Hi, we need a machine of our own for the children's walking therapy that we run in clinics. It's a stationary powered gait trainer: it holds a child by the trunk and moves both hips, knees and ankles through a walking pattern. Renting costs us too much and nobody else services the rented ones well, so we'll build about 20 a year and look after them ourselves. The children are 1.15 to 1.45 m tall, weigh up to 50 kg and measure 250 to 280 mm across the hips. One stride takes 3 s.

They arrive in wheelchairs, so the sitting height for transfer can't be above 600 mm. From there the machine should bring them to standing within 30 s, feet clear of the floor. The therapist works from either side and needs a stop within reach on both. If the power fails, one person must be able to get the child down and out. We move the machine between rooms and sites, so it has to pass a 1,000 mm door, stay under 1.4 m high when lowered, and weigh no more than 130 kg. It runs indoors from a 230 V socket on a standard C14 lead, with 600 W to work with.

I'd like parts and labour under 30,000 euros a machine. It'll be made by a small sheet-metal and machining shop. They have no money for moulds at this number and nobody who welds aluminium well. Our own technicians will do the repairs on site with hand tools, so keep the number of different spares down.

## Design

**What the child asks of the machine**

Thigh and shank are each roughly 0.245 of body height, so 1.15 to 1.45 m gives 282 to 355 mm. I make both links adjustable from 270 to 370 mm. The joints must allow sitting as well as walking: hip -25 to 100 degrees, knee 0 to 100, ankle 15 up and 25 down.

The structure must survive four cases: 1,000 N on the seat when a child drops onto it, 500 N on one footplate, 500 N at the end of one hand bar, and 354 N in each front strap of the sling (250 N / sin 45°).

**Two columns, not a gantry or a mast**

An overhead frame must clear the head of a 1.45 m child whose feet are off the floor, which breaks the 1.4 m limit. A single mast is low enough, but 500 N on one hand bar, 245 mm off centre, gives 122 N m of roll. Guide blocks 94 mm apart would see 1.3 kN from that. With two columns 810 mm apart, it shifts only 151 N from one to the other.

So a carriage rises between two columns whose tops are at 1,190 mm. The hip travels from 590 to 1,085 mm. With the longest legs hanging straight and the feet level, the foot frame clears the deck by 1,085 - 740 - 114 - 174 = 57 mm.

The base is bolted from 50 x 100 mm slotted profile, which needs no welding. Its front feet stand 385 mm ahead of the columns. The hand bar's end reaches 378 mm, so a child hanging on it doesn't tip the machine.

Each column is a 5 mm inner plate that carries rail, screw and motor, and a 3 mm outer plate that comes off for service. Steel plates of the same size would add about 22 kg, so they are aluminium.

**Lifting, and coming down without power**

Each column has a size 20 profile rail and a Tr20 x 4 screw, which locks itself. Carriage, legs and child come to about 109 kg, or 1.07 kN. Two gearmotors of 2.4 N m give 2π x 4.8 x 0.3 / 0.004 = 2.26 kN at 30% screw efficiency. At 20 mm/s, the 490 mm rise takes 24.5 s.

Two unlinked screws could rack the carriage if one motor stopped, so a toothed belt under the base ties them together. Either screw then takes a hand crank through the column top, at 4 mm a turn. The same crank winds the seat.

**Carriage bars and hip width**

Two 25 mm ground steel bars, 124 mm apart, join the columns. The seat load acts 220 mm ahead of them: 220 N m, or 1,774 N fore and aft on each bar. With hinged ends that is 887 N x 380 mm / 1,534 mm³ = 220 MPa, and 228 MPa with the vertical share. The legs' own weight adds roughly 50 MPa in sitting, which makes 278. C45 yields at about 305 MPa and would leave little margin, so the bars are of quenched and tempered 42CrMo4, which yields at 650 MPa or more, 2.3 times the 278 reached.

The hip units slide on these bars on bronze bushes. A right- and left-hand screw moves both at once, from 224 to 308 mm between the hip pads. Collars stop them outward where 26 mm is still free for fingers between the leg covers and the screw heads on the column liner; 3 mm further out, only 23 would be left of the 25 needed.

**Fitting a drive between leg and column**

At the widest setting, 110 mm lies between the leg's middle plane and the screw heads on the column. With 25 mm kept free for fingers, 85 mm is left. A motor in line with its reducer needs 18 + 8 + 96 = 122 mm. I therefore lay the motor parallel to the joint, beside the reducer, with a 20 to 50 tooth belt on the inner side. Its tail then ends 78 mm out, under the cover.

| Joint | Reducer | Rated / peak | Motor's top speed |
|---|---|---|---|
| Hip | strain wave 160:1 | 84 / 120 N m | 60 deg/s |
| Knee | cycloidal 71:1 | 35 / 53 N m | 135 deg/s |
| Ankle | cycloidal 59:1 | 17 / 30 N m | 163 deg/s |

The hip's rating, for example, is 0.28 N m x 2.5 x 160 x 0.75 = 84 N m. In a 3 s stride the knee straightens 57 degrees in 0.75 s, which peaks near 119 deg/s. The hip swings 31 degrees in the same time. That averages 41 deg/s, but a smooth sine would peak near 65, so the controller flattens its curve to stay under 60.

With the child's leg held level, I estimate 64 N m at the hip and 28 at the knee with 280 mm links, and 84 and 36 with 370 mm links.

Knee and ankle share cheeks, bearings, shafts and belts; the hip needs larger cheeks for its 85 mm reducer. That keeps both cost and spares down. Hip and knee motors have spring brakes with a hand release.

**Links that lengthen**

A set of exchange links would mean stripping the leg for each child. Instead, hip and knee each turn two 6 mm bars that slide in guides on the next link. A 2 kN cam lever clamps one bar on both faces: 2 x 0.15 x 2,000 = 600 N of hold, against 500 N on the footplate and up to 115 N of leg below the slide. So a knob on a stop rod is needed as a second lock; the rod's washer ends the travel. How much the knob holds has still to be measured.

The joint shaft drives its bar through a 21 mm square. At 120 N m the flats see about 3 x 120,000 / (21² x 6) = 136 MPa, reversing with the load, so these bars are 7075-T6.

**Sitting first, then hanging**

The seat receives the child, then folds 109 degrees down so the legs can swing. From then on a padded sling carries the pelvis, and a vest and side pads hold the trunk. With the seat up, its actuator works on a 58 mm arm: 220 N m / 0.058 m = 3.8 kN, and at rest it holds 6 kN. It needn't drive with that force: the child's weight helps the seat down, it comes up empty, and even lifting a child of 50 kg would take only half of the 3.8 kN. At 6 kN and 3 mm/s, the 130 mm stroke would last 43 s. The same 18 W geared for 3.6 kN at 5 mm/s does it in 130 / 5 = 26 s, so the motor, its room between the spine plates and its fuse stay as they are.

The hand bars are 25 x 2 mm 42CrMo4 tube. At the hub, 500 N x 282 mm / 770 mm³ = 183 MPa.

**Making 20 a year**

Plates are laser cut, then folded or milled; blocks are milled or sawn from bar. Edges within reach of hands are broken. Leg covers are printed in ABS and the panel in PETG, since moulds are ruled out. Cuff rods are bent from 42CrMo4 and chromed. Reducers, motors, rails, screws, actuator, supply and operator terminal are bought.

**Power, stops and cables**

A 600 W, 24 V medical supply sits under the deck with a buffer battery. The fuses allow legs and seat 15 A and each lift motor 5 A, together 600 W. Electronics and brakes come on top; the battery covers short peaks.

Stop buttons on both column tops and on the panel are in series with a watchdog. Opening any of them drops the motor supply and closes the brakes.

Two cables hang in loops from the left column to the carriage. Each joint has its own driver board, so only one flat band of eight wires crosses each hip and knee.

**Assembly and service**

1. Bolt the base square and fit the electrics tray.
2. Thread the spine plates, seat arms and hip blocks onto the bars, with the width screw between them.
3. Build each column on its inner plate, join both to the bars, and lower this portal onto the base.
4. Fit the lift belt, seat, controller box and panel, then wire and close the columns and fit the deck.
5. Build six joint drives on the bench and hang them hip, thigh, shank.
6. Add covers, cuffs, hand bars, trunk support and sling.

In service, the cuff rods that pass through or behind a rear cover come out first. The cover then pulls off backward with the leg straight.

**Check against the brief**

- Child of 50 kg: to be tested. The carriage bars yield at 2.3 times the stress reached, but with hinged ends the trunk could nod about 2 degrees.
- Heights of 1.15 to 1.45 m: met, links 270 to 370 mm.
- Hips of 250 to 280 mm: met, 224 to 308 mm.
- Stride of 3 s: to be tested. The hip is near its top speed, and its torque depends on the reducer, below.
- Transfer height: met, 525 mm, or about 540 with the sling on the seat, against 600.
- Standing in 30 s: to be tested. Lift and seat start together and take 24.5 and 26 s. The legs stay bent until the seat is down; at the hip's walking pace, its 75 degrees then take 75 / 41 = 1.8 s, which makes 28 s in all. The seat's clearance to the child's own legs has to be tried.
- Feet clear: met. With 355 mm links, about 25 mm is left over the deck even with the toes fully down, or 17 if the trunk nods 2 degrees.
- Door: met, 875 mm over the screw heads with the panel folded in, against 1,000.
- Moving between rooms and sites: open. The base has levelling feet and no wheels; it needs castors or a trolley, which aren't in the model yet.
- Height: met, about 1,223 mm over the operator panel, with carriage and headrest down, against 1,400.
- Mass: I expect 100 to 120 kg; to be weighed.
- 230 V, C14 lead: met, by the inlet in the right column.
- 600 W: to be tested. The supply can give that much, so with its own losses it could draw slightly more. The controller therefore holds its load to 600 x 0.9 = 540 W, which is enough if the supply is 90% efficient.
- Stop on either side: met, a button on each column top.
- Getting down without power: crank and brake levers are provided; one-person use to be tested.
- 30,000 euros: not costed. Shared drives, printed covers and stock profile serve it, but parts and hours must be priced before release.
- Repairs with hand tools: met only in part. Motors, belts and boards come off, but bearings are pressed and joint shafts bonded in. Those fits have to change, or whole drives be kept as spares.

Weak spots:

- The hip reducer's 87 N m is doubtful in so flat a unit. Some of this size give about 47, below the 64 to 84 needed. The motor's own 84 leaves nothing over that estimate, so weigh the leg and, if it asks more, fit a stronger motor and a reducer rated for it. Settle this with the supplier before ordering; if 84 can't be had in this depth, the hip needs a deeper reducer, which sets its cheeks and bars further apart, so the hip block, the thigh's guides and the room beside the column have to be worked out again. The model that follows doesn't have a deeper reducer, and mustn't be released before this is settled.
- The knee is 1 N m over its continuous rating with the longest links held level. Its reducer must be rated above 36 N m; the motor gives 37.
- With 370 mm links, a straight leg with its toes fully down can touch the deck. The therapist reads the link length off the scale and enters it at the terminal; above 355 mm the controller lets the toes down only 15 degrees, which leaves about 12 mm, or 4 with the trunk's nod.
- The link squares aren't clamped, so backlash must be watched; if it grows under reversing load, they need a clamp.
- Thigh and calf cuffs set fully back meet at 90 degrees of knee, so the controller stops the knee at 88. Sitting takes 82. The stop pins stand at 100, so with the brake freed by hand the cuffs can still meet: the pins or the cuffs' travel must change.
- The controller's limits on speed, power, knee and toes have yet to be programmed; the model has no software.

design.py (build123d, millimetres) builds the pieces and their assembly, and ends with product, the parts list, where each made piece names the folder of its shop programs. Its other words: bodies: what moves as one, the first standing still; joins: how the copies of a body hold; joints: a tree, each at 0 in the pose drawn; stops: copies that meet at the end of a range; loops: pins that close a linkage; couples: gears, screws, belts and cables; order: each copy with the way it comes from, and how far; show: about six seconds of the product at work; bends: pressed aside as the other moves; carries: the load of its use; yearly: how many are made in a year; spec: the ratings, loads, sizes and flows of such a product; drives: what moves each axis; tools: tool points with their payload; harnesses: wires and cables with their ends, holds and runs, cut to length; tolerances: datums, sizes and fits that matter, by piece. Part 1 of 6:

FILE: design.py
"""Stationary gait trainer for children: two powered leg orthoses and a trunk support on a lift between two columns."""
import math
from contextlib import contextmanager
from functools import cache

from build123d import *


X, Y, Z = Vector(1, 0, 0), Vector(0, 1, 0), Vector(0, 0, 1)
FROM_BASE = (Align.CENTER, Align.CENTER, Align.MIN)
BOTH = (1, -1)
PITCH = {3: 0.5, 4: 0.7, 5: 0.8, 6: 1, 8: 1.25, 10: 1.5, 12: 1.75}  # ISO 261
TAP_DRILL = {3: 2.5, 4: 3.3, 5: 4.2, 6: 5, 8: 6.8, 10: 8.5}
CLEAR = {3: 3.4, 4: 4.5, 5: 5.5, 6: 6.6, 8: 9, 10: 11}  # ISO 273, medium
LEAD_IN = 0.4
EDGE_BREAK, FINGER = 0.25, 12  # cut edges of sheet are broken, also round openings that a finger enters
SEAT_FIT, JOURNAL_FIT, BUSH_FIT, PIN_FIT = 0.01, 0.01, 0.05, 0.02  # interference of bearing seats (M7), journals (k6), plain bushes (s6) and dowels
PIN_PLAY = 0.03  # of the dowels in the hand brackets, and of the hip reducer's in its cheeks
B6805, B688, B6201 = (25, 37, 7, 28.8), (8, 16, 5, 10.6), (12, 32, 10, 18.4)  # ISO 15: bore, outside, width, inner ring's shoulder
BUTTON_HOLE, GLAND_HOLE = 22.3, 16.2  # IEC 60947-5-1; M16 x 1.5

# Base
BEAM_W, BEAM_H, BASE_Z = 50, 100, 70
BEAM_Z, BASE_TOP = BASE_Z + BEAM_H / 2, BASE_Z + BEAM_H
BEAM_X, BASE_FRONT, BASE_REAR = 405, -417, 300
CROSS_HALF, CROSS_YS = BEAM_X - BEAM_W / 2, (-195, 275)
SLOT_W, SLOT_LIP, SLOT_ROOM, SLOT_DEPTH, SLOT_PITCH = 10.2, 3, 20, 10, 25
CORE_Z, CORE_THREAD = SLOT_PITCH / 2, 24
FOOT_YS = (-385, 235)
DECK_T, DECK_FRONT = 4, CROSS_YS[0] - BEAM_W / 2
DECK_SCREWS = [(x, CROSS_YS[0]) for x in (-200, 0, 200)] + [(x, CROSS_YS[1]) for x in (-200, 200)] + [(s * BEAM_X, y) for s in BOTH for y in (-170, -30)]
TRAY_HALF, TRAY_T = 373, 1.5  # shuts the mains side off from below
TRAY_SCREWS = [(s * 250, y) for s in BOTH for y in CROSS_YS]
SUPPLY, SUPPLY_AT = (218, 105, 63.5), (-150, 60)
BATTERY, BATTERY_AT = (150, 65, 70), (-110, -100)
DIN_RAIL, DIN_RAIL_AT = (150, 35, 7.5), (170, -75)  # EN 60715, TH 35-7.5
DIN_RAIL_SCREWS = [(DIN_RAIL_AT[0] + s * 50, DIN_RAIL_AT[1]) for s in BOTH]
RELAY, CONTACTOR, END_STOP = (54, 90, 60), (36, 85, 66), (8, 46, 34)  # DIN 43880
RELAY_X, CONTACTOR_XS, END_STOP_X = 36, (-45, -9), 67  # along the rail
POWER_BOARD, POWER_BOARD_AT = (170, 100), (160, 110)
BOARD_T, BOARD_LIFT, BOARD_INSET = 1.6, 8, 5
POWER_SCREWS = [(a * (POWER_BOARD[0] / 2 - BOARD_INSET), b * (POWER_BOARD[1] / 2 - BOARD_INSET)) for a in BOTH for b in BOTH] + [(3, -4)]
POWER_POSTS = [(POWER_BOARD_AT[0] + x, POWER_BOARD_AT[1] + y) for x, y in POWER_SCREWS]
EARTH_STUD, PLATE_STUD, BAND_STUD = (-270, 190), (258, 292), (-10, 268)  # tray, right inner plate, right band

# Columns: x from the column's middle outward, y from its front, z from the floor
COLUMN_D, COLUMN_TOP, COLUMN_R, PLATE_T = 300, 1190, 25, 5
ROOM = BEAM_W / 2
OUTER_T = 3  # the outer plate is the column's service cover
SKIN, OUTER_SKIN = ROOM + PLATE_T, ROOM + OUTER_T
COLUMN_BOLTS = [(y, BEAM_Z + s * SLOT_PITCH) for y in (30, 160) for s in BOTH]
BAND_T, BAND_IN = 1.5, 2
BAND_BACK = BAND_IN + BAND_T
POST_D, POST_WALL, POST_TOP = 20, 4, 1165
FRONT_POST, FRONT_POST_ZS = (BAND_BACK + POST_D / 2, 180), range(220, 1101, 110)
REAR_POST, REAR_POST_ZS = (225, 300), (340, 740, 1140)
BAND_SCREW_ZS, BAND_BLOCK_ZS = (200, 600), (230, 1040)
BAND_BLOCK_Y, BAND_BLOCK_H, BAND_SCREW_X, BAND_SCREW_UP = COLUMN_D - BAND_BACK - POST_D / 2, 30, 15, 7
HANDLE_Z, HANDLE_SPAN = 1084, 132
STOP_BUTTON_Y, INLET_Z, INLET_HOLE, PANEL_GLAND_Z = 254, 330, 30, 760
TRUNK_GLANDS = [(256, 620), (278, 570)]
LINER_T, LINER_GAP = 1, 12
LINER_SCREWS = [(y, z) for y in (30, 262) for z in (400, 1100)]
CABLE_WAY = (180, 272, 280)  # front, rear, top
PLATE_WINDOWS = [(171, (630, 810, 990), (72, 155)), (262, (482, 730, 890), (44, 135)), (95, (220,), (110, 60)), (80, (415,), (70, 50)), (95, (120,), (90, 60))]  # y, heights, size
LIFT, LIFT_LEAD, FINGER_GAP = (-5, 490), 4, 25  # ISO 13854
BAR_SLOT_W, BRUSH_HOLDER, BRISTLE_T, BRISTLE_GAP = 32, 8, 1.5, 8
RAIL_Y, RAIL_Z, RAIL_LENGTH, RAIL_W, GUIDE_H = 110, 470, 690, 20, 30  # size 20 profile rail
RAIL_SCREW_ZS = [RAIL_Z + 45 + 120 * k for k in range(6)]
SCREW_Y, LIFT_BLOCK_D, LIFT_BLOCK_H = 185, 44, 20
MOUNT_Z, COUPLING_Z, LOWER_BLOCK_Z, UPPER_BLOCK_Z = 440, 477, 510, 1101  # middles
LIFT_BLOCK_HOLE, BUFFER_AT, BUFFER_H, GEARMOTOR_HOLE = 16, 15, 8, 17
CRANK_TOP, CRANK_HEX, CRANK_HOLE = 1178, 10, 20  # either lift screw's end takes the hand crank, to lower the child without power
HAND_CRANK_D, HAND_CRANK_SHANK, HAND_CRANK_R, CLIP_XS, CLIP_RISE = 16, 90, 80, (-45, 15), 16  # it is kept on the rear cross beam
DATUM_D = 6  # pins in the inner plate, bored in one set-up: the rail lies against two, and each block of the lift screw sits on one
DATUM_PINS = [(RAIL_Y - (RAIL_W + DATUM_D) / 2, RAIL_Z + z) for z in (3.5, RAIL_LENGTH - 3.5)] + [(SCREW_Y, z) for z in (MOUNT_Z, LOWER_BLOCK_Z, UPPER_BLOCK_Z)]
GEAR_HEAD, LIFT_MOTOR_D = 44, 42
LIFT_MOTOR_Z = MOUNT_Z - (LIFT_BLOCK_H + GEAR_HEAD) / 2
DROP_D, DROP_COUPLING_Z, DROP_END_Z, DROP_FLAT = 8, 365, 37, 20  # a shaft runs down from each gear head to the belt that keeps both lift screws in step
BUSH_BLOCK, BUSH_BLOCK_HOLE = (24, 62, 12), 23
LIFT_PULLEY, LIFT_PULLEY_Z = dict(d=30.7, shaft=DROP_D, face=11, hub=7, screw=4), 57  # HTD 5M, 20 teeth
LIFT_BELT_W, LIFT_BELT_T = 9, 1.7
BELT_GUARD_W, BELT_GUARD_T, BELT_GUARD_TOP, BELT_GUARD_DROP, BELT_GUARD_XS = 46, 1, 54, 35, (-230, 230)
NUT_BRACKET_H, NUT_HOLE, NUT_BOLT = 50, 14, (146, 15)
END_SWITCH_Y, END_SWITCH_ZS = 244, (531, 1080)  # 1 mm from nut and bracket, 3 mm before each buffer
LIFT_DRIVER_AT = (95, 320)
POST_SCREWS = [(FRONT_POST[0], z) for z in FRONT_POST_ZS] + [(REAR_POST[0], z) for z in REAR_POST_ZS] + [(BAND_BLOCK_Y, z - BAND_SCREW_UP) for z in BAND_BLOCK_ZS]

# Carriage
LEG_X, HIP_Y, HIP_Z = 245, -160, 595
WIDTH, WIDTH_LEAD, WIDTH_KNOB_X = (-37, 5), 3, 322  # at its widest, each leg passes the screw heads on its column a finger gap clear
WIDTH_PLAY, WIDTH_FLOAT = 0.25, 2.5  # the width screw is held at the left carriage plate alone, with this play a side, and floats in the right one
WASHER_M8, E_CLIP = (8.4, 16, 1.6), (6, 12, 0.7)  # ISO 7089, DIN 6799: bore or groove, outside, thickness
BAR_D, BAR_Y, BAR_SPIGOT = 25, 60, 4
CARRIAGE_Z, BAR_RISE, CARRIAGE_T, CARRIAGE_H = 568, 62, 12, 172
BAR_SLOT_Z, BAR_SLOT_LENGTH = CARRIAGE_Z + sum(LIFT) / 2, CARRIAGE_H + LIFT[1] - LIFT[0] + 2 * FINGER_GAP
LOWER_BAR_Z, UPPER_BAR_Z = CARRIAGE_Z - BAR_RISE, CARRIAGE_Z + BAR_RISE
CARRIAGE_X = GUIDE_H - ROOM
BAR_HALF = BEAM_X + CARRIAGE_X + BAR_SPIGOT
WIDTH_WASHER_X = BEAM_X + CARRIAGE_X + CARRIAGE_T + WIDTH_PLAY
WIDTH_CLIP_X = WIDTH_WASHER_X + WASHER_M8[2]
RUNNER_RISE, RUNNER_HOLES = 47, [(a * 16, b * 18) for a in BOTH for b in BOTH]
RUNNER_SCREWS = [(RAIL_Y + y, s * RUNNER_RISE + z) for s in BOTH for y, z in RUNNER_HOLES]
BUSH_D, WIDTH_NUT_D, WIDTH_NUT_HOLE, HIP_BLOCK_TOP = 28, 22, 16, 680
SPINE_X, SPINE_T = 25, 10
BACK_POST, BACK_POST_D, BACK_POST_WALL, BACK_POST_Y = (565, 945), 40, 5, -45
BACK_FRONT, BACK_REAR = BACK_POST_Y - BACK_POST_D / 2, BACK_POST_Y + BACK_POST_D / 2
SPINE_BOLT_ZS, BACK_SCREW_ZS, HEAD_Z, HEAD_HOLE, CROTCH_SCREW_ZS = (620, 740), (750, 820), 1000, 20, (590, 614)
HEAD_RISE, STEM_W, STEM_T, STEM_PIN_Z, STEM_LEVER_Z = 180, 40, 10, 865, 925  # for sitting heights of 600 to 780
STEM_HOLES = [(STEM_PIN_Z, 8 - PIN_FIT), (STEM_LEVER_Z, 8)]
SEAT_W, SEAT_FRONT, SEAT_REAR, SEAT_DROP, SEAT_T = 280, -315, -55, 6, 4  # from the lower bar
SEAT_ARM_X, SEAT_ARM_T, SEAT_SCREW_YS, CRANK_Y, CRANK_Z, SEAT_FOLD = 37, 12, (-230, -90), 60, 55, 109
SEAT_SCREWS = [(s * (SEAT_ARM_X + SEAT_ARM_T / 2), y) for s in BOTH for y in SEAT_SCREW_YS]
SEAT_PLAY = 0.5  # between each seat bush's flange and its spine plate
ACTUATOR_TOP, PIN_D = (105, 880), 16
ACTUATOR_FORCE, ACTUATOR_HOLD, ACTUATOR_SPEED = 3600, 6000, 5  # driving, at rest, mm/s
ACTUATOR_MOTOR_Y, ACTUATOR_MOTOR_END = 56, 165
ACTUATOR_SHUT, ACTUATOR_OUT = ((Vector(CRANK_Y, -CRANK_Z).rotate(Axis.Z, a) + (BAR_Y, LOWER_BAR_Z) - ACTUATOR_TOP).length for a in (SEAT_FOLD, 0))
ACTUATOR_STROKE = round(ACTUATOR_OUT - ACTUATOR_SHUT, 1)
BOX_HALF, BOX_Y, BOX_Z, BOX_D, BOX_H, BOX_R, BOX_T, BOX_END_T = 220, 155, 560, 110, 120, 18, 1.5, 8
BOX_SEAMS, BOX_BOLT_ZS, BOX_SCREW_YS = (90, 20), (50, 80), (32, 78)  # from the box's lower front edge
BOX_BOLTS = [(s * (SPINE_X + SPINE_T / 2), z) for s in BOTH for z in BOX_BOLT_ZS]
BOX_SCREWS = [(s * (BOX_HALF - BOX_END_T / 2), y) for s in BOTH for y in BOX_SCREW_YS]
BOX_GLAND_XS, HIP_GLAND, SEAT_GLAND = (-120, -165), (55, 85), (75, 70)
MAIN_BOARD, MAIN_BOARD_X = (150, 80), 20

# Trunk support
BACK_T, WING_X, WING_FRONT, WING_Z, WING_H, PAD_T = 6, 172, -232, 780, 136, 20
BACKREST_W, VEST_Z, VEST_H, VEST_T, VEST_HALF, VEST_FRONT, VEST_R = 250, 772, 208, 12, 121, -222, 50
CLOTH_T, PAD_EDGE, PIPING_D, PIPING_RISE, BACK_PAD_T = 1, 5, 3, 1.3, 15  # thicknesses
BACKREST_FACE = BACK_FRONT - BACK_T - BACK_PAD_T - CLOTH_T
WEB_T, LAP_GAP, CHEST_STRAP_W, CHEST_STRAP_ZS, CROTCH_Z = 2, 0.5, 50, (814, 722), 645
VEST_BACK = BACKREST_FACE - WEB_T - VEST_T / 2
CHEST_BUCKLE, SIDE_BUCKLE, BUCKLE_T, BUCKLE_SLOT = (92, 58), (88, 48), 6, 0.39
SLING_W, FORK_STRAP_ANGLE, FORK_STRAP_LENGTH, FORK_TOP, SIDE_BUCKLE_AT = 38, 45, 80, 45, 132  # arm, buckle and side strap run in one line from the fork to the bracket
SLING_LAP = 1.5 * SLING_W  # box-stitched
TAB_BAR, LOCK_BAR, END_BAR, BUCKLE_BAR_T = (-44, -38), (21, 27), (37, 44), 4.5  # along the side buckle
NECK_W, SADDLE_W, SADDLE_T, SADDLE_RADII, SADDLE_ZS = 44, 70, 10, (70, 45), (600, 575)  # front and rear
SADDLE_Z = LOWER_BAR_Z - SEAT_DROP + SEAT_T + PAD_T + CLOTH_T + WEB_T
CHEST_Y = VEST_FRONT - 1.5 * VEST_T - LAP_GAP - WEB_T
LAYER = WEB_T + 0.1  # from a strap to its doubled-back end
HARNESS_Y = -256
SIDE_STRAP_X, SIDE_PAD_LENGTH, VEST_BAND_W = 161, 142, 10
SIDE_STRAP_Z = CROTCH_Z + SIDE_STRAP_X * math.tan(math.radians(FORK_STRAP_ANGLE))
SIDE_STRAP_HOLE, SIDE_STRAP_END = SIDE_STRAP_X / math.cos(math.radians(FORK_STRAP_ANGLE)) - SIDE_BUCKLE_AT, 14  # from the buckle, and beyond the screw
STRAP_BRACKET_T, STRAP_BRACKET_H, STRAP_BRACKET_Y = 3, 44, HARNESS_Y + WEB_T
STRAP_BRACKET_SCREWS = [(WING_FRONT + 18, SIDE_STRAP_Z + s * 14) for s in BOTH]
STRAP_ANCHOR_X, WASHER_D, WASHER_T = 50, 20, 1.5
STRAP_ANCHORS = [(s * STRAP_ANCHOR_X, z) for s in BOTH for z in CHEST_STRAP_ZS]
HAND_PIVOT, HAND_ANGLE, HAND_STOP_R, HAND_PIN_D = (0, 718), 17, 26, 10
QUADRANT_R, INDEX_R, INDEX_HOLES, PLUNGER_D, PLUNGER_STROKE = 54, 44, 5, 6, 7  # the holes stand HAND_ANGLE apart
HAND_SWING = (INDEX_HOLES - 1) * HAND_ANGLE
HUB_T, HUB_H, HUB_LENGTH, HUB_BORE = 32, 35, 100, 40
HAND_BRACKET_T, HAND_DOWEL_D, HAND_BOLTS, HAND_DOWELS = 12, 8, [(42, 669), (78, 655)], [(42, 655), (78, 669)]
HAND_TUBE_D, HAND_TUBE_WALL, HAND_TUBE_LENGTH, GRIP_D, GRIP_LENGTH = 25, 2, 335, 35, 295

# Panel
PANEL, PANEL_R, PANEL_WALL, PANEL_BACK, PANEL_FRONT = (210, 290), 20, 3, 52, 26
PANEL_X, PANEL_TILT, PANEL_SWING, TUBE_D, TUBE_WALL = 255, 12, 120, 20, 3
PANEL_PIVOT_Y, PANEL_CLAMP_UP, PANEL_CLAMP_T, ARM_R, SOCKET_H, ARM_COLLAR = 326, 60, 35, 40, 50, 14
STOP_ANGLE = math.radians(PANEL_SWING / 2) + math.asin(6 / 20)  # two M6 studs meet
PANEL_STOPS = [(s * 20 * math.sin(STOP_ANGLE), 20 * math.cos(STOP_ANGLE)) for s in BOTH]
PANEL_SCREWS = [(a * 93, b * 133) for a in BOTH for b in BOTH]
PANEL_CLAMP_SCREWS = [(a * 20, b * 18) for a in BOTH for b in BOTH]
TERMINAL, TERMINAL_Y, BUTTON_Y, GUARD_Y, GUARD_HALF, GUARD_D = (176, 180), 32, -96, -132, 50, 6
GUARD_PLAY, GUARD_SLOT = 0.3, 2  # one leg of the guard stands in a hole, the other in a slot that the epoxy fills
TERMINAL_SCREWS = [(a * 81, b * 70) for a in BOTH for b in BOTH]
BUTTON_XS = {"start": 72, "stop": 22, "key": -28, "reset": -72}
PANEL_GLAND, PANEL_SET_X = (-30, -60), 10
PANEL_RIB, PANEL_RIB_H, PANEL_RIB_X, PANEL_RIB_Y, PANEL_PAD_T = 4, 28, 11, 26, 10  # they carry a blow on the stop button to the clamp
GLAND_SEAT, GLAND_SEAT_T = 26, 4
PANEL_FACING = Y.rotate(Axis.X, PANEL_TILT)
ARM_HOLE = X * (PANEL_X - BEAM_X - PANEL_SET_X) - PANEL_FACING * (TUBE_D / 2)

# Joint drive: origin on the joint's axis, x outward, y to the rear, z up the link that carries it
THIGH, SHANK, LINK = 280, 280, (270, 370)
HIP_ANGLE, KNEE_ANGLE, ANKLE_ANGLE = 75, 82, {1: 2, -1: 7}
HIP_RANGE, KNEE_RANGE, ANKLE_RANGE = (-25, 100), (0, 100), (-25, 15)
MOTOR_TORQUE, MOTOR_PEAK, MOTOR_LENGTH = {"Joint": 0.28, "Ankle": 0.16}, {"Joint": 0.4, "Ankle": 0.28}, {"Joint": 66, "Ankle": 56}  # N m, at 0.05 N m/A
EFFICIENCY, SPEED = 0.75, {"hip": 60, "knee": 135, "ankle": 100}  # deg/s, for a stride of 3 s
CHILD_KG, LEG_PAYLOAD = 50, 3.3  # the largest child's leg, held level, asks 26 N m of the hip, as 3.3 kg at the foot do
CHILD_N = 10 * CHILD_KG
DRUM_HALF, CHEEK_T, CHEEK_HALF, CHEEK_TOP = 18, 8, 42, 185
CHEEK_X = DRUM_HALF + CHEEK_T
# Reducer's diameter and gear radius; its screws; cheek's radius and length; belt's centres and length; the band's tie pin; the fork's swing
LEG_DRIVE = dict(drum=62, gear=21.5, bolt=5, bolt_r=26, bolts=range(45, 360, 90), cheek=38, top=CHEEK_TOP, motor=56.7, belt=222, tie=(-33, 36), swing=KNEE_RANGE)
HIP_DRIVE = dict(drum=85, gear=32, bolt=4, bolt_r=37.5, bolts=range(30, 360, 60), cheek=45, top=197, motor=64.4, belt=237, tie=(-33, 45), swing=(90 - HIP_RANGE[1], 90 - HIP_RANGE[0]))
DOWEL_D, DOWEL_DEPTH, HIP_DOWEL_D, HIP_DOWELS = 6, 6, 8, [(s * 24, 188) for s in BOTH]
STOP_PIN_D, STOP_PIN_R, STOP_PIN_SWING = 8, 26.5, 82  # two pins in the cheek run in a shut slot of the link bar, which ends so many degrees from the bar's middle
MOTOR_D, BRAKE_LENGTH, MOTOR_PILOT, MOTOR_HOLE = 40, 18, 22, 11
BRAKE_D, RELEASE_D, RELEASE_STROKE = 38, 7, 4  # pushed outward, a brake's lever frees its joint for as long as it is held
RELEASE_X = MOTOR_LENGTH["Joint"] - DRUM_HALF + BRAKE_LENGTH / 2
MOTOR_SCREWS = [(a * MOTOR_HOLE, b * MOTOR_HOLE) for a in BOTH for b in BOTH]
PULLEY_X, PULLEY_HUB, PULLEY_FACE, BELT_W, BELT_T = -34, 6, 7, 6, 1.2
SMALL_PULLEY, LARGE_PULLEY, BELT_RATIO = 18.3, 47, 50 / 20  # HTD 3M, 20 and 50 teeth
SQUARE, STUB, SQUARE_PLAY = (21, 2.5), (18, 2), 0.04  # across flats and corner radius, in the link and in the reducer
SQUARE_BAND = 0.015  # plus or minus, on each flat of the squares in the links: one finish pass, gauged
STUB_PLAY = 0.2  # the bearing centres the shaft; its square is bedded in the reducer's with gap-filling retaining compound, which takes up this play
SOCKET_X, MAGNET_D, MAGNET_DEPTH, FLAT = 9, 12, 2.5, 0.5  # FLAT: depth of the flats under set screws and levers
FLANGE_X, COLLAR_D, HUB_HOLE = 17, 28, 13
BAR_X, BAR_T, EYE_R, NECK_HALF, LINK_HALF, LINK_LENGTH = CHEEK_X + 1, 6, 34, 27, 32, 235
FORK_X = BAR_X + BAR_T
LIP_X, LIP_T, LIP_R, LIP_TOP = FORK_X + 1, 2, 32, 44  # in the covers, over the link bars' eyes
TICKS, TICK_LENGTH = [(s * 27.5, -67 - 10 * k) for s in BOTH for k in range(11)], 6
FORK_Z, FORK_H, FORK_SCREW_Y, FORK_NOSE, FORK_LEVER_Y, BLOCK_W = -72, 26, 18, -60, -54, 46
BRIDGE_Z, BRIDGE_H, BRIDGE_SCREW_Y = 175, 20, 22
STOP_ROD_D, STOP_ROD_Y, STOP_ROD_LENGTH = 8, -32, LINK[1] - LINK[0] + BRIDGE_H + FORK_H
GUIDE_Z, GUIDE_LENGTH, GUIDE_T, SHIM_T = 147, 76, 13, 0.8
GUIDE_SCREWS = [(a * 37, GUIDE_Z + b * 28) for a in BOTH for b in BOTH]
SHOE, SHOE_X, SHOE_FOOT_Y, SHOE_FOOT_D = (52, 16, 10), 51, 20, 8
ROD_D, ROD_X, ROD_Z, ROD_REAR, ROD_BEND, ROD_DROP, ROD_REACH, CAP_DEPTH = 10, -11, 83, 58, 15, 76, 165, 14
DRIVER, DRIVER_Y, DRIVER_Z = (34, 94), 34, 136
DRIVER_SCREWS = [(-10, 39), (10, 39), (0, -43)]
LIFT_DRIVER_SCREWS = [(LIFT_DRIVER_AT[0] + a, LIFT_DRIVER_AT[1] - b) for a, b in DRIVER_SCREWS]
BOARD_BLOCK_D, BLOCK_H = 14, 26
BLOCK_SCREW_Y, BLOCK_SCREW_Z = DRIVER_Y - BOARD_BLOCK_D / 2, 9  # the board block behind, the clamp block in front
STUD_Y, STUD_Z, STUD_LENGTH, STUD_OFFSET = 38, 62, 14, 4  # cover posts
SENSOR_T, SENSOR_HOLE = 2, 9
COVER_WALL, COVER_HALF, COVER_R, COVER_TOP, COVER_BOTTOM, COVER_SIDE = 3, 46, 12, 203, -54, 55
COVER_OUTLINE = [(36, -75), (76, 5), (84, 40), (83, 75), (COVER_SIDE, 98), (COVER_SIDE, 240), (-COVER_SIDE, 240), (-COVER_SIDE, -24), (-36, -75)]
RIDGE_HALF, RIDGE_Y, RIDGE_TOP = 20, 54, 166
COVER_SCREWS, COVER_SEAT, COVER_TOP_SCREW = [(48, 160), (-48, 160), (57, 84), (66, 12)], 36, (-DRUM_HALF - CHEEK_T / 2, 180)
HIP_COVER_X, HIP_COVER_END, CAM_LEVER_X, CAM_D, CAM_STUD = 83, 158, 58, 14, 17
CLAMP_NOSE, CLAMP_LEVER_Y = -72, -63
HIP_PAD_D, HIP_PAD_SEAMS = 110, (14, 28)
SEAT_PAD, BACK_PAD, SIDE_PAD = ((SEAT_W, SEAT_REAR - SEAT_FRONT), 25), ((BACKREST_W, VEST_H), 25), ((SIDE_PAD_LENGTH, WING_H - 12), 24)  # size, corner radius
VEST = dict(half=VEST_HALF, depth=VEST_BACK - VEST_FRONT, r=VEST_R, t=VEST_T, height=VEST_H)

# Foot and cuffs: x from the leg's plane
ANKLE_T, FOOT_ROD_Z, FOOT_ROD_YS, FOOT_ROD_END = 5, -100, (-85, 32), -186
FOOT_ROD_D = ROD_D - 0.1  # hardened and ground, to slide in the carrier
ANKLE_OUTLINE = [(-18, 24), (-47, 0), (-54, -55), (-120, -89), (-120, -114), (66, -114), (66, -86), (22, 24)]
ANKLE_RADII = (20, 20, 50, 12, 12, 12, 12, 20)
SPACER_H, SPACER_SPAN = 26, 20
SPACERS = [(-95, FOOT_ROD_Z, 0), (42, FOOT_ROD_Z, 180), (-52, -79, 20)]  # y, z, tilt
SPACER_SCREWS = [(y - SPACER_SPAN / 2 * math.cos(math.radians(a)), z - SPACER_SPAN / 2 * math.sin(math.radians(a))) for y, z, a in SPACERS]
FOOT_X, FOOT_W, TOE, HEEL, SOLE_Z, SOLE_T, FOOT_KNOB_Y = -116, 108, -148, 52, -90, 4, -25
CARRIER, SOLE_SCREW_YS, RISER_SCREWS = (-135, 50), (-60, 10), [(-30, -110), (30, -110), (-22, -12), (22, -12)]
RISER_H, TOP_RISER_H, MAGNET_SEAT, RISER_MAGNETS = 42, 18, 18.3, [(-32, -105), (32, -105)]
RISER_WALL, RISER_TOP = 3, 6
FOOT_STRAP_W, FOOT_STRAP_YS, FOOT_RIVET_X = 38, (-58, 6), 42
RIVET_D, LOOP_D, LOOP_RISE, LOOP_FOOT, LOOP_T, RIVET_WASHER_T = 4, 5, 5, 8.5, 1.5, 1  # LOOP_FOOT: from the strap's edge to the loop's rivet
CUFF_T, SHELL_T, CUFF_BLOCK, CUFF_BLOCK_D, CUFF_SCREW = 10, 3, 30, 22, 10
TAPE_T, FOOT_STRAP_X, FOOT_STRAP_R = 1, FOOT_W / 2 + 4, 20
CLOSURE, FOOT_STRAP_TOP = WEB_T + 2 * TAPE_T, SOLE_T + RISER_H + TOP_RISER_H + 12  # CLOSURE: from a strap to its end, over loop tape and hook tape
# wrap, lip: how far the shell follows the pad's corners, and how far it then runs on; rivet: along the lip; side: how far the strap's end runs on round the last corner
SHANK_CUFF = dict(x=-135, half=52, depth=86, r=36, t=CUFF_T, height=82, strap=45, rod=ROD_REAR, offset=26, wrap=90, lip=22, rivet=6, side=5)
THIGH_CUFF = dict(x=-130, half=67, depth=62, r=26, t=CUFF_T, height=100, strap=70, rod=66, offset=0, wrap=20, lip=19, rivet=13, side=0)
# Each rod's clamp, and its travel to the front and the rear: it sets a thigh of 64 to 130, a calf of 56 to 92 and a shin of 48 to 92 on the link's line.
# Set fully back, thigh cuff and calf cuff leave the knee 90 degrees
THIGH_CLAMP = dict(name="thigh", z=ROD_Z, nose=CLAMP_NOSE, lever=CLAMP_LEVER_Y, travel=(-10, 23))
CALF_CLAMP = dict(name="calf", z=FORK_Z, nose=FORK_NOSE, lever=FORK_LEVER_Y, travel=(-6, 12))
SHANK_CLAMP = dict(name="shin", z=ROD_Z, nose=CLAMP_NOSE, lever=CLAMP_LEVER_Y, travel=(-10, 12))
THIGH_TIP, CALF_TIP, SHANK_TIP = (clamp["nose"] - clamp["travel"][1] - CAP_DEPTH for clamp in (THIGH_CLAMP, CALF_CLAMP, SHANK_CLAMP))
THIGH_ROD = [(0, THIGH_TIP, 0), (0, 82, 0), (-58, 82, 0), (-86, THIGH_CUFF["rod"], 0), (-ROD_REACH, THIGH_CUFF["rod"], 0)]
SHANK_ROD = [(0, SHANK_TIP, 0), (0, 68, 0), (-58, 68, 0), (-86, ROD_REAR, 0), (-ROD_REACH, ROD_REAR, 0)]
CALF_ROD = [(0, CALF_TIP, 0), (0, ROD_REAR, 0), (0, ROD_REAR, -ROD_DROP), (-ROD_REACH, ROD_REAR, -ROD_DROP)]
PANEL_ARM = [(0, 0, -120), (0, 0, 0), (-195, 0, 0)]
GUARD = [(-GUARD_HALF, 0, -12), (-GUARD_HALF, 0, 42), (GUARD_HALF, 0, 42), (GUARD_HALF, 0, -12)]

# Plugs: their places on the boards, and their nets pin by pin
DRIVER_PLUG_YS, SENSOR_PLUG_X = (17, -18, -30.5), 12.6  # bus in, bus out, motor
MAIN_PLUGS = {"J1": (-60, -2), "J2": (-60, -22), "J3": (60, 18), "J4": (-60, 20), "J5": (44, -4)}
POWER_PLUGS = {"J1": (-74, 6), "J2": (-74, -22), "J3": (-35, -38), "J4": (40, -40), "J5": (72, -28), "J6": (-30, 40), "J7": (48, 38), "J8": (24, 40), "J9": (72, -5), "J10": (-60, 40), "J11": (72, 21), "J12": (-4, -42)}
THICK, THIN, STOP_CABLE_D, MOUNT_H = 8.5, 6.8, 4.8, 4  # cables, and the tie mounts under them
BUS, MOTOR_PINS, SENSOR_PINS = "VM VM +24V CANH GND GND VHOLD CANL", "VBRAKE U V W BRAKE +3V3 GND ENC_CLOCK ENC_DATA -", "+24V GND S1 S2"
TRUNK_POWER, TRUNK_DATA, SEAT_PINS = "VM VM GND GND", "+24V CANH ALIVE GND CANL VHOLD", "SEAT2 SEAT1 +3V3 WIPER GND"
STOP_PINS, PANEL_PINS = {-1: "A0 A1 B0 B1", 1: "A1 A2 B1 B2"}, "+24V GND CANH CANL A2 A3 B2 B3 VKEY +24V +24V R1"  # A and B: the two stop circuits; R: the reset circuit
RELAY_PINS, CONTACTOR_PINS = "+24V A0 B0 R3 VHOLD_IN +24V GND A4 B4 COIL VHOLD", "COIL GND R1 R2 COIL GND R2 R3"


# Features

def bore(points, way, d, depth, mode=Mode.SUBTRACT):
    with Locations(*[Plane(p, z_dir=way).location for p in points]):
        Cylinder(d / 2, depth, align=FROM_BASE, mode=mode)


def boss(points, way, d, height):
    bore(points, way, d, height, Mode.ADD)


def sink(points, way, top, d):
    with Locations(*[Plane(p, z_dir=way).location for p in points]):
        Cone(top / 2, d / 2, (top - d) / 2, align=FROM_BASE, mode=Mode.SUBTRACT)


def seat(points, way, d, depth):
    """A bore with a lead-in."""
    bore(points, way, d, depth)
    sink(points, way, d + 2 * LEAD_IN, d)


def tapped(points, way, d, depth):
    """A blind thread, drilled three pitches deeper."""
    bore(points, way, d, depth)
    bore(points, way, TAP_DRILL[d], depth + 3 * PITCH[d])


def countersunk(points, way, d, depth):
    """For ISO 10642 heads."""
    bore(points, way, CLEAR[d], depth)
    sink(points, way, 2.24 * d, CLEAR[d])


def brick(xs, ys, zs, mode=Mode.ADD):
    with Locations(tuple(sum(span) / 2 for span in (xs, ys, zs))):
        Box(*(abs(b - a) for a, b in (xs, ys, zs)), mode=mode)


def about(half, middle=0):
    return middle - half, middle + half


def at_x(x, points):
    return [(x, y, z) for y, z in points]


def at_y(y, points):
    return [(x, y, z) for x, z in points]


def at_z(z, points):
    return [(x, y, z) for x, y in points]


def corners(size, inset, middle=(0, 0)):
    return [(middle[0] + a * (size[0] / 2 - inset), middle[1] + b * (size[1] / 2 - inset)) for a in BOTH for b in BOTH]


def polar(r, angles):
    """Points (y, z) at angles from z toward the front."""
    return [(-r * math.sin(math.radians(a)), r * math.cos(math.radians(a))) for a in angles]


def sharp_edges(part):
    """Edges whose two faces meet at an angle."""
    faces = {}
    for face in part.faces():
        for edge in face.edges():
            faces.setdefault(edge, []).append(face.normal_at(edge @ 0.5))
    return [edge for edge, normals in faces.items() if normals[0].dot(normals[-1]) < 0.99]


def brushed(sheet, t, size):
    """A folded sheet with its cut edges broken; with a size of 0, as it leaves the brake."""
    with BuildPart() as part:
        add(sheet)
        if size:
            chamfer([e for e in sharp_edges(part.part) if abs(e.length - t) > 0.01 and not (e.is_closed and 2 * e.radius < FINGER)], size)
    return part.part


def rounded(plane, points, r):
    """A closed outline with one radius for all corners, or one each."""
    with BuildSketch(plane) as outline:
        with BuildLine():
            Polyline(*points, close=True)
        make_face()
        for point, radius in zip(points, r if isinstance(r, tuple) else (r,) * len(points)):
            fillet(outline.vertices().sort_by_distance(point)[0], radius)
    return outline.sketch


def strip(plane, points, t, r):
    """The section of a bent strip: points on its middle line, r the middle radius (one for all bends, or one each)."""
    line = [Vector(p) for p in points]
    across = [(b - a).normalized().cross(Z) for a, b in zip(line, line[1:])]
    mitres = [across[0], *((a + b) / (1 + a.dot(b)) for a, b in zip(across, across[1:])), across[-1]]
    sides = {s: [p + m * (s * t / 2) for p, m in zip(line, mitres)] for s in BOTH}
    radii = r if isinstance(r, tuple) else (r,) * (len(line) - 2)
    with BuildSketch(plane) as section:
        with BuildLine():
            Polyline(*sides[1], *sides[-1][::-1], close=True)
        make_face()
        for k, radius in enumerate(radii):
            turn = math.copysign(1, across[k].cross(across[k + 1]).Z)
            for s in BOTH:
                fillet(section.vertices().sort_by_distance(sides[s][k + 1])[0], radius + s * turn * t / 2)
    return section.sketch


def turned(points):
    """Half section (radius, height) of a piece that is revolved about z."""
    with BuildSketch(Plane.XZ) as section:
        with BuildLine():
            Polyline(*points, close=True)
        make_face()
    return section.sketch


def bent_rod(points, d, r, wall=0):
    with BuildPart() as rod:
        with BuildLine() as path:
            FilletPolyline(*points, radius=r)
        with BuildSketch(Plane(points[0], z_dir=Vector(points[1]) - Vector(points[0]))):
            Circle(d / 2)
            if wall:
                Circle(d / 2 - wall, mode=Mode.SUBTRACT)
        sweep(path=path.wire())
    return rod.part


def tapped_rod(d, length, thread, depth):
    with BuildPart() as rod:
        Cylinder(d / 2, length)
        for s in BOTH:
            tapped([(0, 0, s * length / 2)], Z * -s, thread, depth)
    return rod.part


def ring(inside, outside, length):
    with BuildPart() as part:
        Cylinder(outside / 2, length, align=FROM_BASE)
        bore([(0, 0, 0)], Z, inside, length)
    return part.part


def slab(size, r, t):
    with BuildPart() as part:
        with BuildSketch():
            RectangleRounded(*size, r)
        extrude(amount=t)
    return part.part


def pad_cover(pad):
    """Coated fabric, drawn over a pad's face and down its sides; it rounds off the foam's edge."""
    height = pad.bounding_box().size.Z
    with BuildPart() as cover:
        for out, mode in ((CLOTH_T, Mode.ADD), (0, Mode.SUBTRACT)):
            with BuildPart(mode=mode) as body:
                with BuildSketch():
                    add(-pad.faces().sort_by(Axis.Z)[0])
                    if out:
                        offset(amount=out)
                extrude(amount=height + out)
                fillet(body.edges().group_by(Axis.Z)[-1], PAD_EDGE + out)
    return cover.part


def bare_board(size, holes):
    with BuildPart() as board:
        Box(*size, BOARD_T, align=FROM_BASE)
        bore(at_z(0, holes), Z, 3.2, BOARD_T)
    return board.part


def other_hand(piece):
    with BuildPart() as part:
        add(piece)
        mirror(about=Plane.YZ, mode=Mode.REPLACE)
    return part.part


# Base

def beam_section(plane):
    mouths = [Location((s * BEAM_W / 2, k * SLOT_PITCH), 90 * s) for s in BOTH for k in (-1, 0, 1)] + [Location((0, s * BEAM_H / 2), 90 + 90 * s) for s in BOTH]
    with BuildSketch(plane) as section:
        RectangleRounded(BEAM_W, BEAM_H, 2)
        with Locations(*mouths):
            Rectangle(SLOT_W, 2 * SLOT_LIP, mode=Mode.SUBTRACT)
            with Locations((0, (SLOT_LIP + SLOT_DEPTH) / 2)):
                Rectangle(SLOT_ROOM, SLOT_DEPTH - SLOT_LIP, mode=Mode.SUBTRACT)
        RectangleRounded(26, 12, 2, mode=Mode.SUBTRACT)  # voids and cores
        with GridLocations(0, 56, 1, 2):
            RectangleRounded(26, 19, 2, mode=Mode.SUBTRACT)
        with GridLocations(20, 2 * CORE_Z, 2, 2):
            RectangleRounded(6, 7.5, 1.5, mode=Mode.SUBTRACT)
        with GridLocations(35, 85, 2, 2):
            RectangleRounded(10, 10, 2, mode=Mode.SUBTRACT)
        with GridLocations(0, 2 * CORE_Z, 1, 2):
            Circle(TAP_DRILL[8] / 2, mode=Mode.SUBTRACT)
    return section.sketch


def make_side_beam():
    with BuildPart() as beam:
        extrude(beam_section(Plane.XZ.offset(-BASE_REAR)), BASE_REAR - BASE_FRONT, dir=-Y)
        bore([(-ROOM, y, s * CORE_Z) for y in CROSS_YS for s in BOTH], X, CLEAR[8], BEAM_W)
        bore([(0, y, -BEAM_H / 2) for y in FOOT_YS], Z, SLOT_W, 18)
        bore([(0, SCREW_Y, -BEAM_H / 2)], Z, SLOT_W, BEAM_H)  # for the drop shaft
    return beam.part


def make_cross_beam():
    with BuildPart() as beam:
        extrude(beam_section(Plane.YZ), CROSS_HALF, both=True)
        for s in BOTH:
            bore([(s * CROSS_HALF, 0, k * CORE_Z) for k in BOTH], X * -s, 8, CORE_THREAD)
    return beam.part


def make_nut_bar():
    with BuildPart() as bar:
        brick((0, 6), (10, 180), about(8))
        bore([(0, y, 0) for y, _ in COLUMN_BOLTS[::2]], X, 8, 6)
    return bar.part


def make_deck():
    outer, inner = BEAM_X + ROOM, BEAM_X - SKIN - LINER_GAP - LINER_T
    half = [(outer, DECK_FRONT), (outer, -1), (inner, -1), (inner, BASE_REAR)]
    with BuildPart() as deck:
        extrude(rounded(Plane.XY, half + [(-x, y) for x, y in half[::-1]], 3), DECK_T, dir=Z)
        countersunk(at_z(DECK_T, DECK_SCREWS), -Z, 5, DECK_T)
    return deck.part


def make_tray(edge=EDGE_BREAK):
    front, rear = CROSS_YS[0] - 15, CROSS_YS[1] + 15
    path = [(-TRAY_HALF, -15), (-TRAY_HALF, -TRAY_T / 2), (TRAY_HALF, -TRAY_T / 2), (TRAY_HALF, -15)]
    with BuildPart() as tray:
        extrude(strip(Plane.XZ.offset(-rear), path, TRAY_T, 1.5 * TRAY_T), rear - front, dir=-Y)
        for size, middle in ((SUPPLY, SUPPLY_AT), (BATTERY, BATTERY_AT)):
            bore(at_z(0, corners(size, 15, middle)), -Z, CLEAR[4], TRAY_T)
        bore(at_z(0, [EARTH_STUD, *DIN_RAIL_SCREWS, *[(x, SCREW_Y) for x in BELT_GUARD_XS]]), -Z, CLEAR[4], TRAY_T)
        bore(at_z(0, POWER_POSTS), -Z, CLEAR[3], TRAY_T)
        bore(at_z(0, TRAY_SCREWS), -Z, CLEAR[5], TRAY_T)
        with BuildSketch():
            with Locations((SUPPLY_AT[0], SUPPLY_AT[1] + 90), (SUPPLY_AT[0], SUPPLY_AT[1] - 90)), GridLocations(16, 0, 12, 1):
                SlotOverall(40, 5, rotation=90)
        extrude(amount=-TRAY_T, mode=Mode.SUBTRACT)
    return brushed(tray.part, TRAY_T, edge)


def make_bush_block():
    """Under the side beam; it slides in its slots to tension the lift belt."""
    with BuildPart() as block:
        with BuildSketch():
            RectangleRounded(*BUSH_BLOCK[:2], 3)
            with GridLocations(0, 2 * BUSH_BLOCK_HOLE, 1, 2):
                SlotCenterToCenter(2, CLEAR[5], mode=Mode.SUBTRACT)
        extrude(amount=BUSH_BLOCK[2])
        seat([(0, 0, BUSH_BLOCK[2])], -Z, 10, BUSH_BLOCK[2])
    return block.part


def make_drop_shaft():
    """Along y, from its lower end. The pulley's screw bears on its flat."""
    with BuildPart() as shaft:
        boss([(0, 0, 0)], Y, DROP_D, DROP_COUPLING_Z - 2 - DROP_END_Z)
        brick((-DROP_D, FLAT - DROP_D / 2), (0, DROP_FLAT), about(DROP_D), Mode.SUBTRACT)
    return shaft.part


def make_belt_guard(edge=EDGE_BREAK):
    """Origin on its floor."""
    y, low, top = (BELT_GUARD_W - BELT_GUARD_T) / 2, -BELT_GUARD_T / 2, BELT_GUARD_TOP - BASE_Z + TRAY_T + BELT_GUARD_DROP
    with BuildPart() as guard:
        extrude(strip(Plane.YZ, [(-y, top), (-y, low), (y, low), (y, top)], BELT_GUARD_T, 1.5 * BELT_GUARD_T), BEAM_X + ROOM, both=True)
        bore([(x, 0, 0) for x in BELT_GUARD_XS], -Z, CLEAR[4], BELT_GUARD_T)
    return brushed(guard.part, BELT_GUARD_T, edge)


# Columns

def column_plate(outline, t):
    with BuildPart() as plate:
        with BuildSketch(Plane.YZ) as face:
            Polygon(*outline, align=None)
            fillet(face.vertices().group_by(Axis.Y)[-1], COLUMN_R)
        extrude(amount=t / 2, both=True)
        bore(at_x(-t / 2, COLUMN_BOLTS), X, CLEAR[8], t)
        bore(at_x(-t / 2, POST_SCREWS), X, CLEAR[4], t)
    return plate.part


def make_outer_plate():
    x = -OUTER_T / 2
    with BuildPart() as plate:
        add(column_plate([(0, BASE_Z), (COLUMN_D, BASE_Z), (COLUMN_D, COLUMN_TOP), (0, COLUMN_TOP)], OUTER_T))
        bore(at_x(x, lift_block_screws(LOWER_BLOCK_Z)), X, CLEAR[5], OUTER_T)
        bore([(x, CROSS_YS[1], BEAM_Z + s * CORE_Z) for s in BOTH], X, 16, OUTER_T)
    return plate.part


def lift_block_screws(*heights):
    return [(SCREW_Y + s * LIFT_BLOCK_HOLE, z) for z in heights for s in BOTH]


def bar_slot():
    with BuildSketch(Plane.YZ) as slot:
        with Locations((BAR_Y, BAR_SLOT_Z)):
            SlotOverall(BAR_SLOT_LENGTH, BAR_SLOT_W, rotation=90)
    return slot.sketch


def make_inner_plate():
    """Carries the whole lift: rail, screw and motor."""
    x, (front, rear, top) = -PLATE_T / 2, CABLE_WAY
    with BuildPart() as plate:
        add(column_plate([(0, BASE_Z), (front, BASE_Z), (front, top), (rear, top), (rear, BASE_TOP + 1), (COLUMN_D, BASE_TOP + 1), (COLUMN_D, COLUMN_TOP), (0, COLUMN_TOP)], PLATE_T))
        extrude(bar_slot(), PLATE_T, both=True, mode=Mode.SUBTRACT)
        with BuildSketch(Plane.YZ):
            for y, zs, size in PLATE_WINDOWS:
                with Locations(*[(y, z) for z in zs]):
                    RectangleRounded(*size, 15)
        extrude(amount=PLATE_T, both=True, mode=Mode.SUBTRACT)
        bore(at_x(x, lift_block_screws(MOUNT_Z, LOWER_BLOCK_Z, UPPER_BLOCK_Z)), X, CLEAR[5], PLATE_T)
        bore([(x, RAIL_Y, z) for z in RAIL_SCREW_ZS], X, CLEAR[6], PLATE_T)
        bore(at_x(x, DATUM_PINS), X, DATUM_D - PIN_FIT, PLATE_T)
        bore(at_x(x, [*LINER_SCREWS, PLATE_STUD]), X, 4, PLATE_T)
        bore(at_x(x, LIFT_DRIVER_SCREWS), X, CLEAR[3], PLATE_T)
        bore(at_x(x, TRUNK_GLANDS), X, GLAND_HOLE, PLATE_T)
    return plate.part


def column_liner():
    x, half = -LINER_GAP - LINER_T / 2, LINER_T / 2
    bottom = BASE_TOP + DECK_T + 1
    with BuildPart() as liner:
        extrude(strip(Plane.XY.offset(bottom), [(0, half), (x, half), (x, COLUMN_D - half), (0, COLUMN_D - half)], LINER_T, 1.5 * LINER_T), COLUMN_TOP + 8 - bottom, dir=Z)
        extrude(bar_slot(), 2 * LINER_GAP, both=True, mode=Mode.SUBTRACT)
        bore(at_x(-LINER_GAP, LINER_SCREWS), -X, CLEAR[4], LINER_T)
    return liner.part


def make_column_liner_left(edge=EDGE_BREAK):
    with BuildPart() as liner:
        add(column_liner())
        bore(at_x(-LINER_GAP, TRUNK_GLANDS), -X, 25, LINER_T)
    return brushed(liner.part, LINER_T, edge)


def make_column_liner_right(edge=EDGE_BREAK):
    return other_hand(brushed(column_liner(), LINER_T, edge))


def column_band():
    middle = BAND_IN + BAND_T / 2
    path = [(middle, BASE_TOP + 1), (middle, COLUMN_TOP - middle), (COLUMN_D - middle, COLUMN_TOP - middle), (COLUMN_D - middle, BASE_TOP + 1)]
    with BuildPart() as band:
        extrude(strip(Plane.YZ, path, BAND_T, COLUMN_R - middle), ROOM - 0.4, both=True)
        bore([(0, BAND_IN, z) for z in BAND_SCREW_ZS], Y, CLEAR[4], BAND_T)
        bore([(0, BAND_IN, z) for z in about(HANDLE_SPAN / 2, HANDLE_Z)], Y, CLEAR[6], BAND_T)
        bore([(s * BAND_SCREW_X, COLUMN_D - BAND_IN, z + BAND_SCREW_UP) for s in BOTH for z in BAND_BLOCK_ZS], -Y, CLEAR[5], BAND_T)
        bore([(0, STOP_BUTTON_Y, COLUMN_TOP - BAND_IN)], -Z, BUTTON_HOLE, BAND_T)
        bore([(0, SCREW_Y, COLUMN_TOP - BAND_IN)], -Z, CRANK_HOLE, BAND_T)
    return band.part


def make_column_band_left():
    with BuildPart() as band:
        add(column_band())
        bore([(0, COLUMN_D - BAND_IN, PANEL_GLAND_Z)], -Y, GLAND_HOLE, BAND_T)
    return band.part

def make_column_band_right():
    with BuildPart() as band:
        add(column_band())
        brick(about(14.2), (COLUMN_D - BAND_BACK, COLUMN_D), about(24.2, INLET_Z), Mode.SUBTRACT)  # IEC 60320 C14 inlet module
        bore([(0, COLUMN_D - BAND_IN, z) for z in about(INLET_HOLE, INLET_Z)], -Y, CLEAR[3], BAND_T)
        bore([(-BAND_STUD[0], COLUMN_D - BAND_IN, BAND_STUD[1])], -Y, CLEAR[4], BAND_T)
    return band.part


def column_post(bottom, heights):
    with BuildPart() as post:
        with BuildSketch(Plane.XY.offset(bottom)):
            Rectangle(BEAM_W, POST_D)
            Rectangle(BEAM_W - 2 * POST_WALL, POST_D - 2 * POST_WALL, mode=Mode.SUBTRACT)
        extrude(amount=POST_TOP - bottom)
        bore([(-ROOM, 0, z) for z in heights], X, 4, BEAM_W)
    return post.part


def make_front_post():
    with BuildPart() as post:
        add(column_post(FRONT_POST[1], FRONT_POST_ZS))
        bore([(0, -POST_D / 2, z) for z in BAND_SCREW_ZS], Y, 4, POST_WALL)
        bore([(0, -POST_D / 2, z) for z in about(HANDLE_SPAN / 2, HANDLE_Z)], Y, CLEAR[6], POST_WALL)
        bore([(0, POST_D / 2, z) for z in about(HANDLE_SPAN / 2, HANDLE_Z)], -Y, 18, POST_WALL)  # for nut and socket
    return post.part


def make_rear_post():
    with BuildPart() as post:
        add(column_post(REAR_POST[1], REAR_POST_ZS))
        bore([(0, -POST_D / 2, z) for z in END_SWITCH_ZS], Y, 8, POST_D)  # M8 x 1
    return post.part


def make_band_block():
    with BuildPart() as block:
        Box(BEAM_W, POST_D, BAND_BLOCK_H)
        for s in BOTH:
            tapped([(s * ROOM, 0, -BAND_SCREW_UP)], X * -s, 4, 8)
        bore([(s * BAND_SCREW_X, POST_D / 2, BAND_SCREW_UP) for s in BOTH], -Y, 5, POST_D)
    return block.part


def lift_block():
    with BuildPart() as block:
        Box(BEAM_W, LIFT_BLOCK_D, LIFT_BLOCK_H)
        for s in BOTH:
            tapped([(s * ROOM, y, 0) for y in about(LIFT_BLOCK_HOLE)], X * -s, 5, 9)
        bore([(-ROOM, 0, 0)], X, DATUM_D, 5.5)
        with Locations(Plane((5.5 - ROOM, 0, 0), z_dir=X)):
            Cone(DATUM_D / 2, 0, 0.3 * DATUM_D, align=FROM_BASE, mode=Mode.SUBTRACT)
    return block.part


def make_bearing_block():
    with BuildPart() as block:
        add(lift_block())
        seat([(0, 0, LIFT_BLOCK_H / 2)], -Z, B6201[1] - SEAT_FIT, B6201[2])
        Hole(13)
    return block.part


def make_gearmotor_mount():
    with BuildPart() as block:
        add(lift_block())
        seat([(0, 0, -LIFT_BLOCK_H / 2)], Z, 25, LIFT_BLOCK_H)
        bore([(0, y, -LIFT_BLOCK_H / 2) for y in about(GEARMOTOR_HOLE)], Z, CLEAR[4], LIFT_BLOCK_H)
    return block.part


def make_nut_bracket():
    face, y = CARRIAGE_X, NUT_BOLT[0] - SCREW_Y
    with BuildPart() as bracket:
        extrude(rounded(Plane.XY, [(face, -20), (22, -20), (22, 22), (-22, 22), (-22, y - 12), (face, y - 12)], (6.5, 2, 2, 2, 2, 2)), NUT_BRACKET_H / 2, both=True)
        seat([(0, 0, -NUT_BRACKET_H / 2)], Z, 26, NUT_BRACKET_H)
        tapped([(s * NUT_HOLE, s * NUT_HOLE, -NUT_BRACKET_H / 2) for s in BOTH], Z, 5, 12)
        tapped([(s * NUT_HOLE, s * NUT_HOLE, NUT_BRACKET_H / 2) for s in BOTH], -Z, 5, 12)
        tapped([(face, y, z) for z in about(NUT_BOLT[1])], -X, 8, 16)
    return bracket.part


# Carriage

def make_carriage_plate():
    with BuildPart() as plate:
        with BuildSketch(Plane.YZ):
            with Locations((97, 0)):
                RectangleRounded(122, CARRIAGE_H, 8)
            with Locations((104, 0)):
                RectangleRounded(50, 34, 10, mode=Mode.SUBTRACT)
        extrude(amount=CARRIAGE_T)
        bars = [(0, BAR_Y, z) for z in about(BAR_RISE)]
        seat(bars, X, BAR_D, BAR_SPIGOT)
        bore(bars, X, CLEAR[10], CARRIAGE_T)
        seat([(0, BAR_Y, 0)], X, 10, CARRIAGE_T)
        bore(at_x(0, RUNNER_SCREWS), X, CLEAR[5], CARRIAGE_T)
        bore([(0, NUT_BOLT[0], z) for z in about(NUT_BOLT[1])], X, CLEAR[8], CARRIAGE_T)
    return plate.part


def make_carriage_bar():
    return tapped_rod(BAR_D, 2 * BAR_HALF, 10, 20)


def make_hip_block():
    """Origin on the width screw. Its tongue stands between the hip's cheeks, where the other drives have a bridge."""
    y, z = HIP_Y + BRIDGE_Z - BAR_Y, HIP_Z - CARRIAGE_Z
    tip, front, top, bottom = y - BRIDGE_H / 2, -28, HIP_BLOCK_TOP - CARRIAGE_Z, -BAR_RISE - 26
    outline = [(tip, z - DRIVER_Y), (front, z - DRIVER_Y), (front, bottom), (28, bottom), (28, top), (front, top), (front, z + DRIVER_Y), (tip, z + DRIVER_Y)]
    with BuildPart() as block:
        extrude(rounded(Plane.YZ, outline, 6.5), DRUM_HALF, both=True)
        seat([(DRUM_HALF, 0, k) for k in about(BAR_RISE)], -X, BUSH_D, 2 * DRUM_HALF)
        seat([(DRUM_HALF, 0, 0)], -X, WIDTH_NUT_D, 2 * DRUM_HALF)
        seat([(DRUM_HALF, HIP_Y + b - BAR_Y, z + a) for a, b in HIP_DOWELS], -X, HIP_DOWEL_D - PIN_FIT, 2 * DRUM_HALF)
        seat([(DRUM_HALF, a - BAR_Y, b - CARRIAGE_Z) for a, b in HAND_DOWELS], -X, HAND_DOWEL_D - PIN_FIT, 2 * DRUM_HALF)
        for s in BOTH:
            tapped([(s * DRUM_HALF, y, k) for k in about(BRIDGE_SCREW_Y, z)], X * -s, 6, 13.5)
            tapped([(s * DRUM_HALF, a - BAR_Y, b - CARRIAGE_Z) for a, b in HAND_BOLTS], X * -s, 8, DRUM_HALF)
            tapped([(s * DRUM_HALF, 0, k) for k in about(WIDTH_NUT_HOLE)], X * -s, 4, 9)
        tapped([(x, y, z - DRIVER_Y) for x, _ in DRIVER_SCREWS[:2]], Z, 3, 6)
    return block.part


def make_spine_plate():
    """Origin on the width screw."""
    outline = [(38, 484), (82, 484), (82, 596), (BOX_Y, 596), (BOX_Y, 690), (122, 898), (90, 898), (50, 765), (BACK_FRONT, 765), (BACK_FRONT, 590), (38, 530)]
    plane = Plane((0, -BAR_Y, -CARRIAGE_Z), Y, X)
    on_face = lambda points: [(-SPINE_T / 2, y - BAR_Y, z - CARRIAGE_Z) for y, z in points]
    with BuildPart() as plate:
        extrude(rounded(plane, outline, 10), SPINE_T / 2, both=True)
        for window in ([(-15, 660), (45, 660), (58, 735), (-15, 735)], [(88, 660), (135, 660), (135, 690), (113, 830)]):
            extrude(rounded(plane, window, 8), SPINE_T, both=True, mode=Mode.SUBTRACT)
        seat(on_face([(BAR_Y, LOWER_BAR_Z), (BAR_Y, UPPER_BAR_Z)]), X, BAR_D + 0.03, SPINE_T)
        bore(on_face([(BAR_Y, CARRIAGE_Z)]), X, 16, SPINE_T)
        bore(on_face([(BACK_POST_Y, z) for z in SPINE_BOLT_ZS]), X, CLEAR[5], SPINE_T)
        bore(on_face([ACTUATOR_TOP]), X, CLEAR[8], SPINE_T)
        bore([(0, 0, -BAR_RISE)], Y, 6, 25)
        tapped([(0, BOX_Y - BAR_Y, BOX_Z + z - CARRIAGE_Z) for z in BOX_BOLT_ZS], -Y, 5, 12)
    return plate.part


def make_seat_arm():
    """Origin on the lower bar."""
    outline = [(-260, -SEAT_DROP), (-260, -26), (-20, -44), (CRANK_Y + 2, -CRANK_Z - 18), (CRANK_Y + 18, -CRANK_Z - 6), (12, 24), (-16, 24), (-42, -SEAT_DROP)]
    with BuildPart() as arm:
        extrude(rounded(Plane.YZ, outline, 8), SEAT_ARM_T / 2, both=True)
        seat([(SEAT_ARM_T / 2, 0, 0)], -X, BUSH_D, SEAT_ARM_T)
        bore([(SEAT_ARM_T / 2, CRANK_Y, -CRANK_Z)], -X, CLEAR[8], SEAT_ARM_T)
        tapped([(0, y, -SEAT_DROP) for y in SEAT_SCREW_YS], -Z, 5, 14)
    return arm.part


def make_seat_pin():
    return tapped_rod(PIN_D, 2 * SEAT_ARM_X, 8, 16)


def make_actuator_pin():
    return tapped_rod(PIN_D, 2 * SPINE_X, 8, 17)


def make_seat_board():
    with BuildPart() as board:
        with BuildSketch():
            with Locations((0, (SEAT_FRONT + SEAT_REAR) / 2)):
                RectangleRounded(SEAT_W, SEAT_REAR - SEAT_FRONT, 25)
        extrude(amount=SEAT_T)
        countersunk(at_z(SEAT_T, SEAT_SCREWS), -Z, 5, SEAT_T)
    return board.part


def make_seat_pad():
    return slab(*SEAT_PAD, PAD_T)


def make_seat_cover():
    return pad_cover(slab(*SEAT_PAD, SEAT_T + PAD_T))
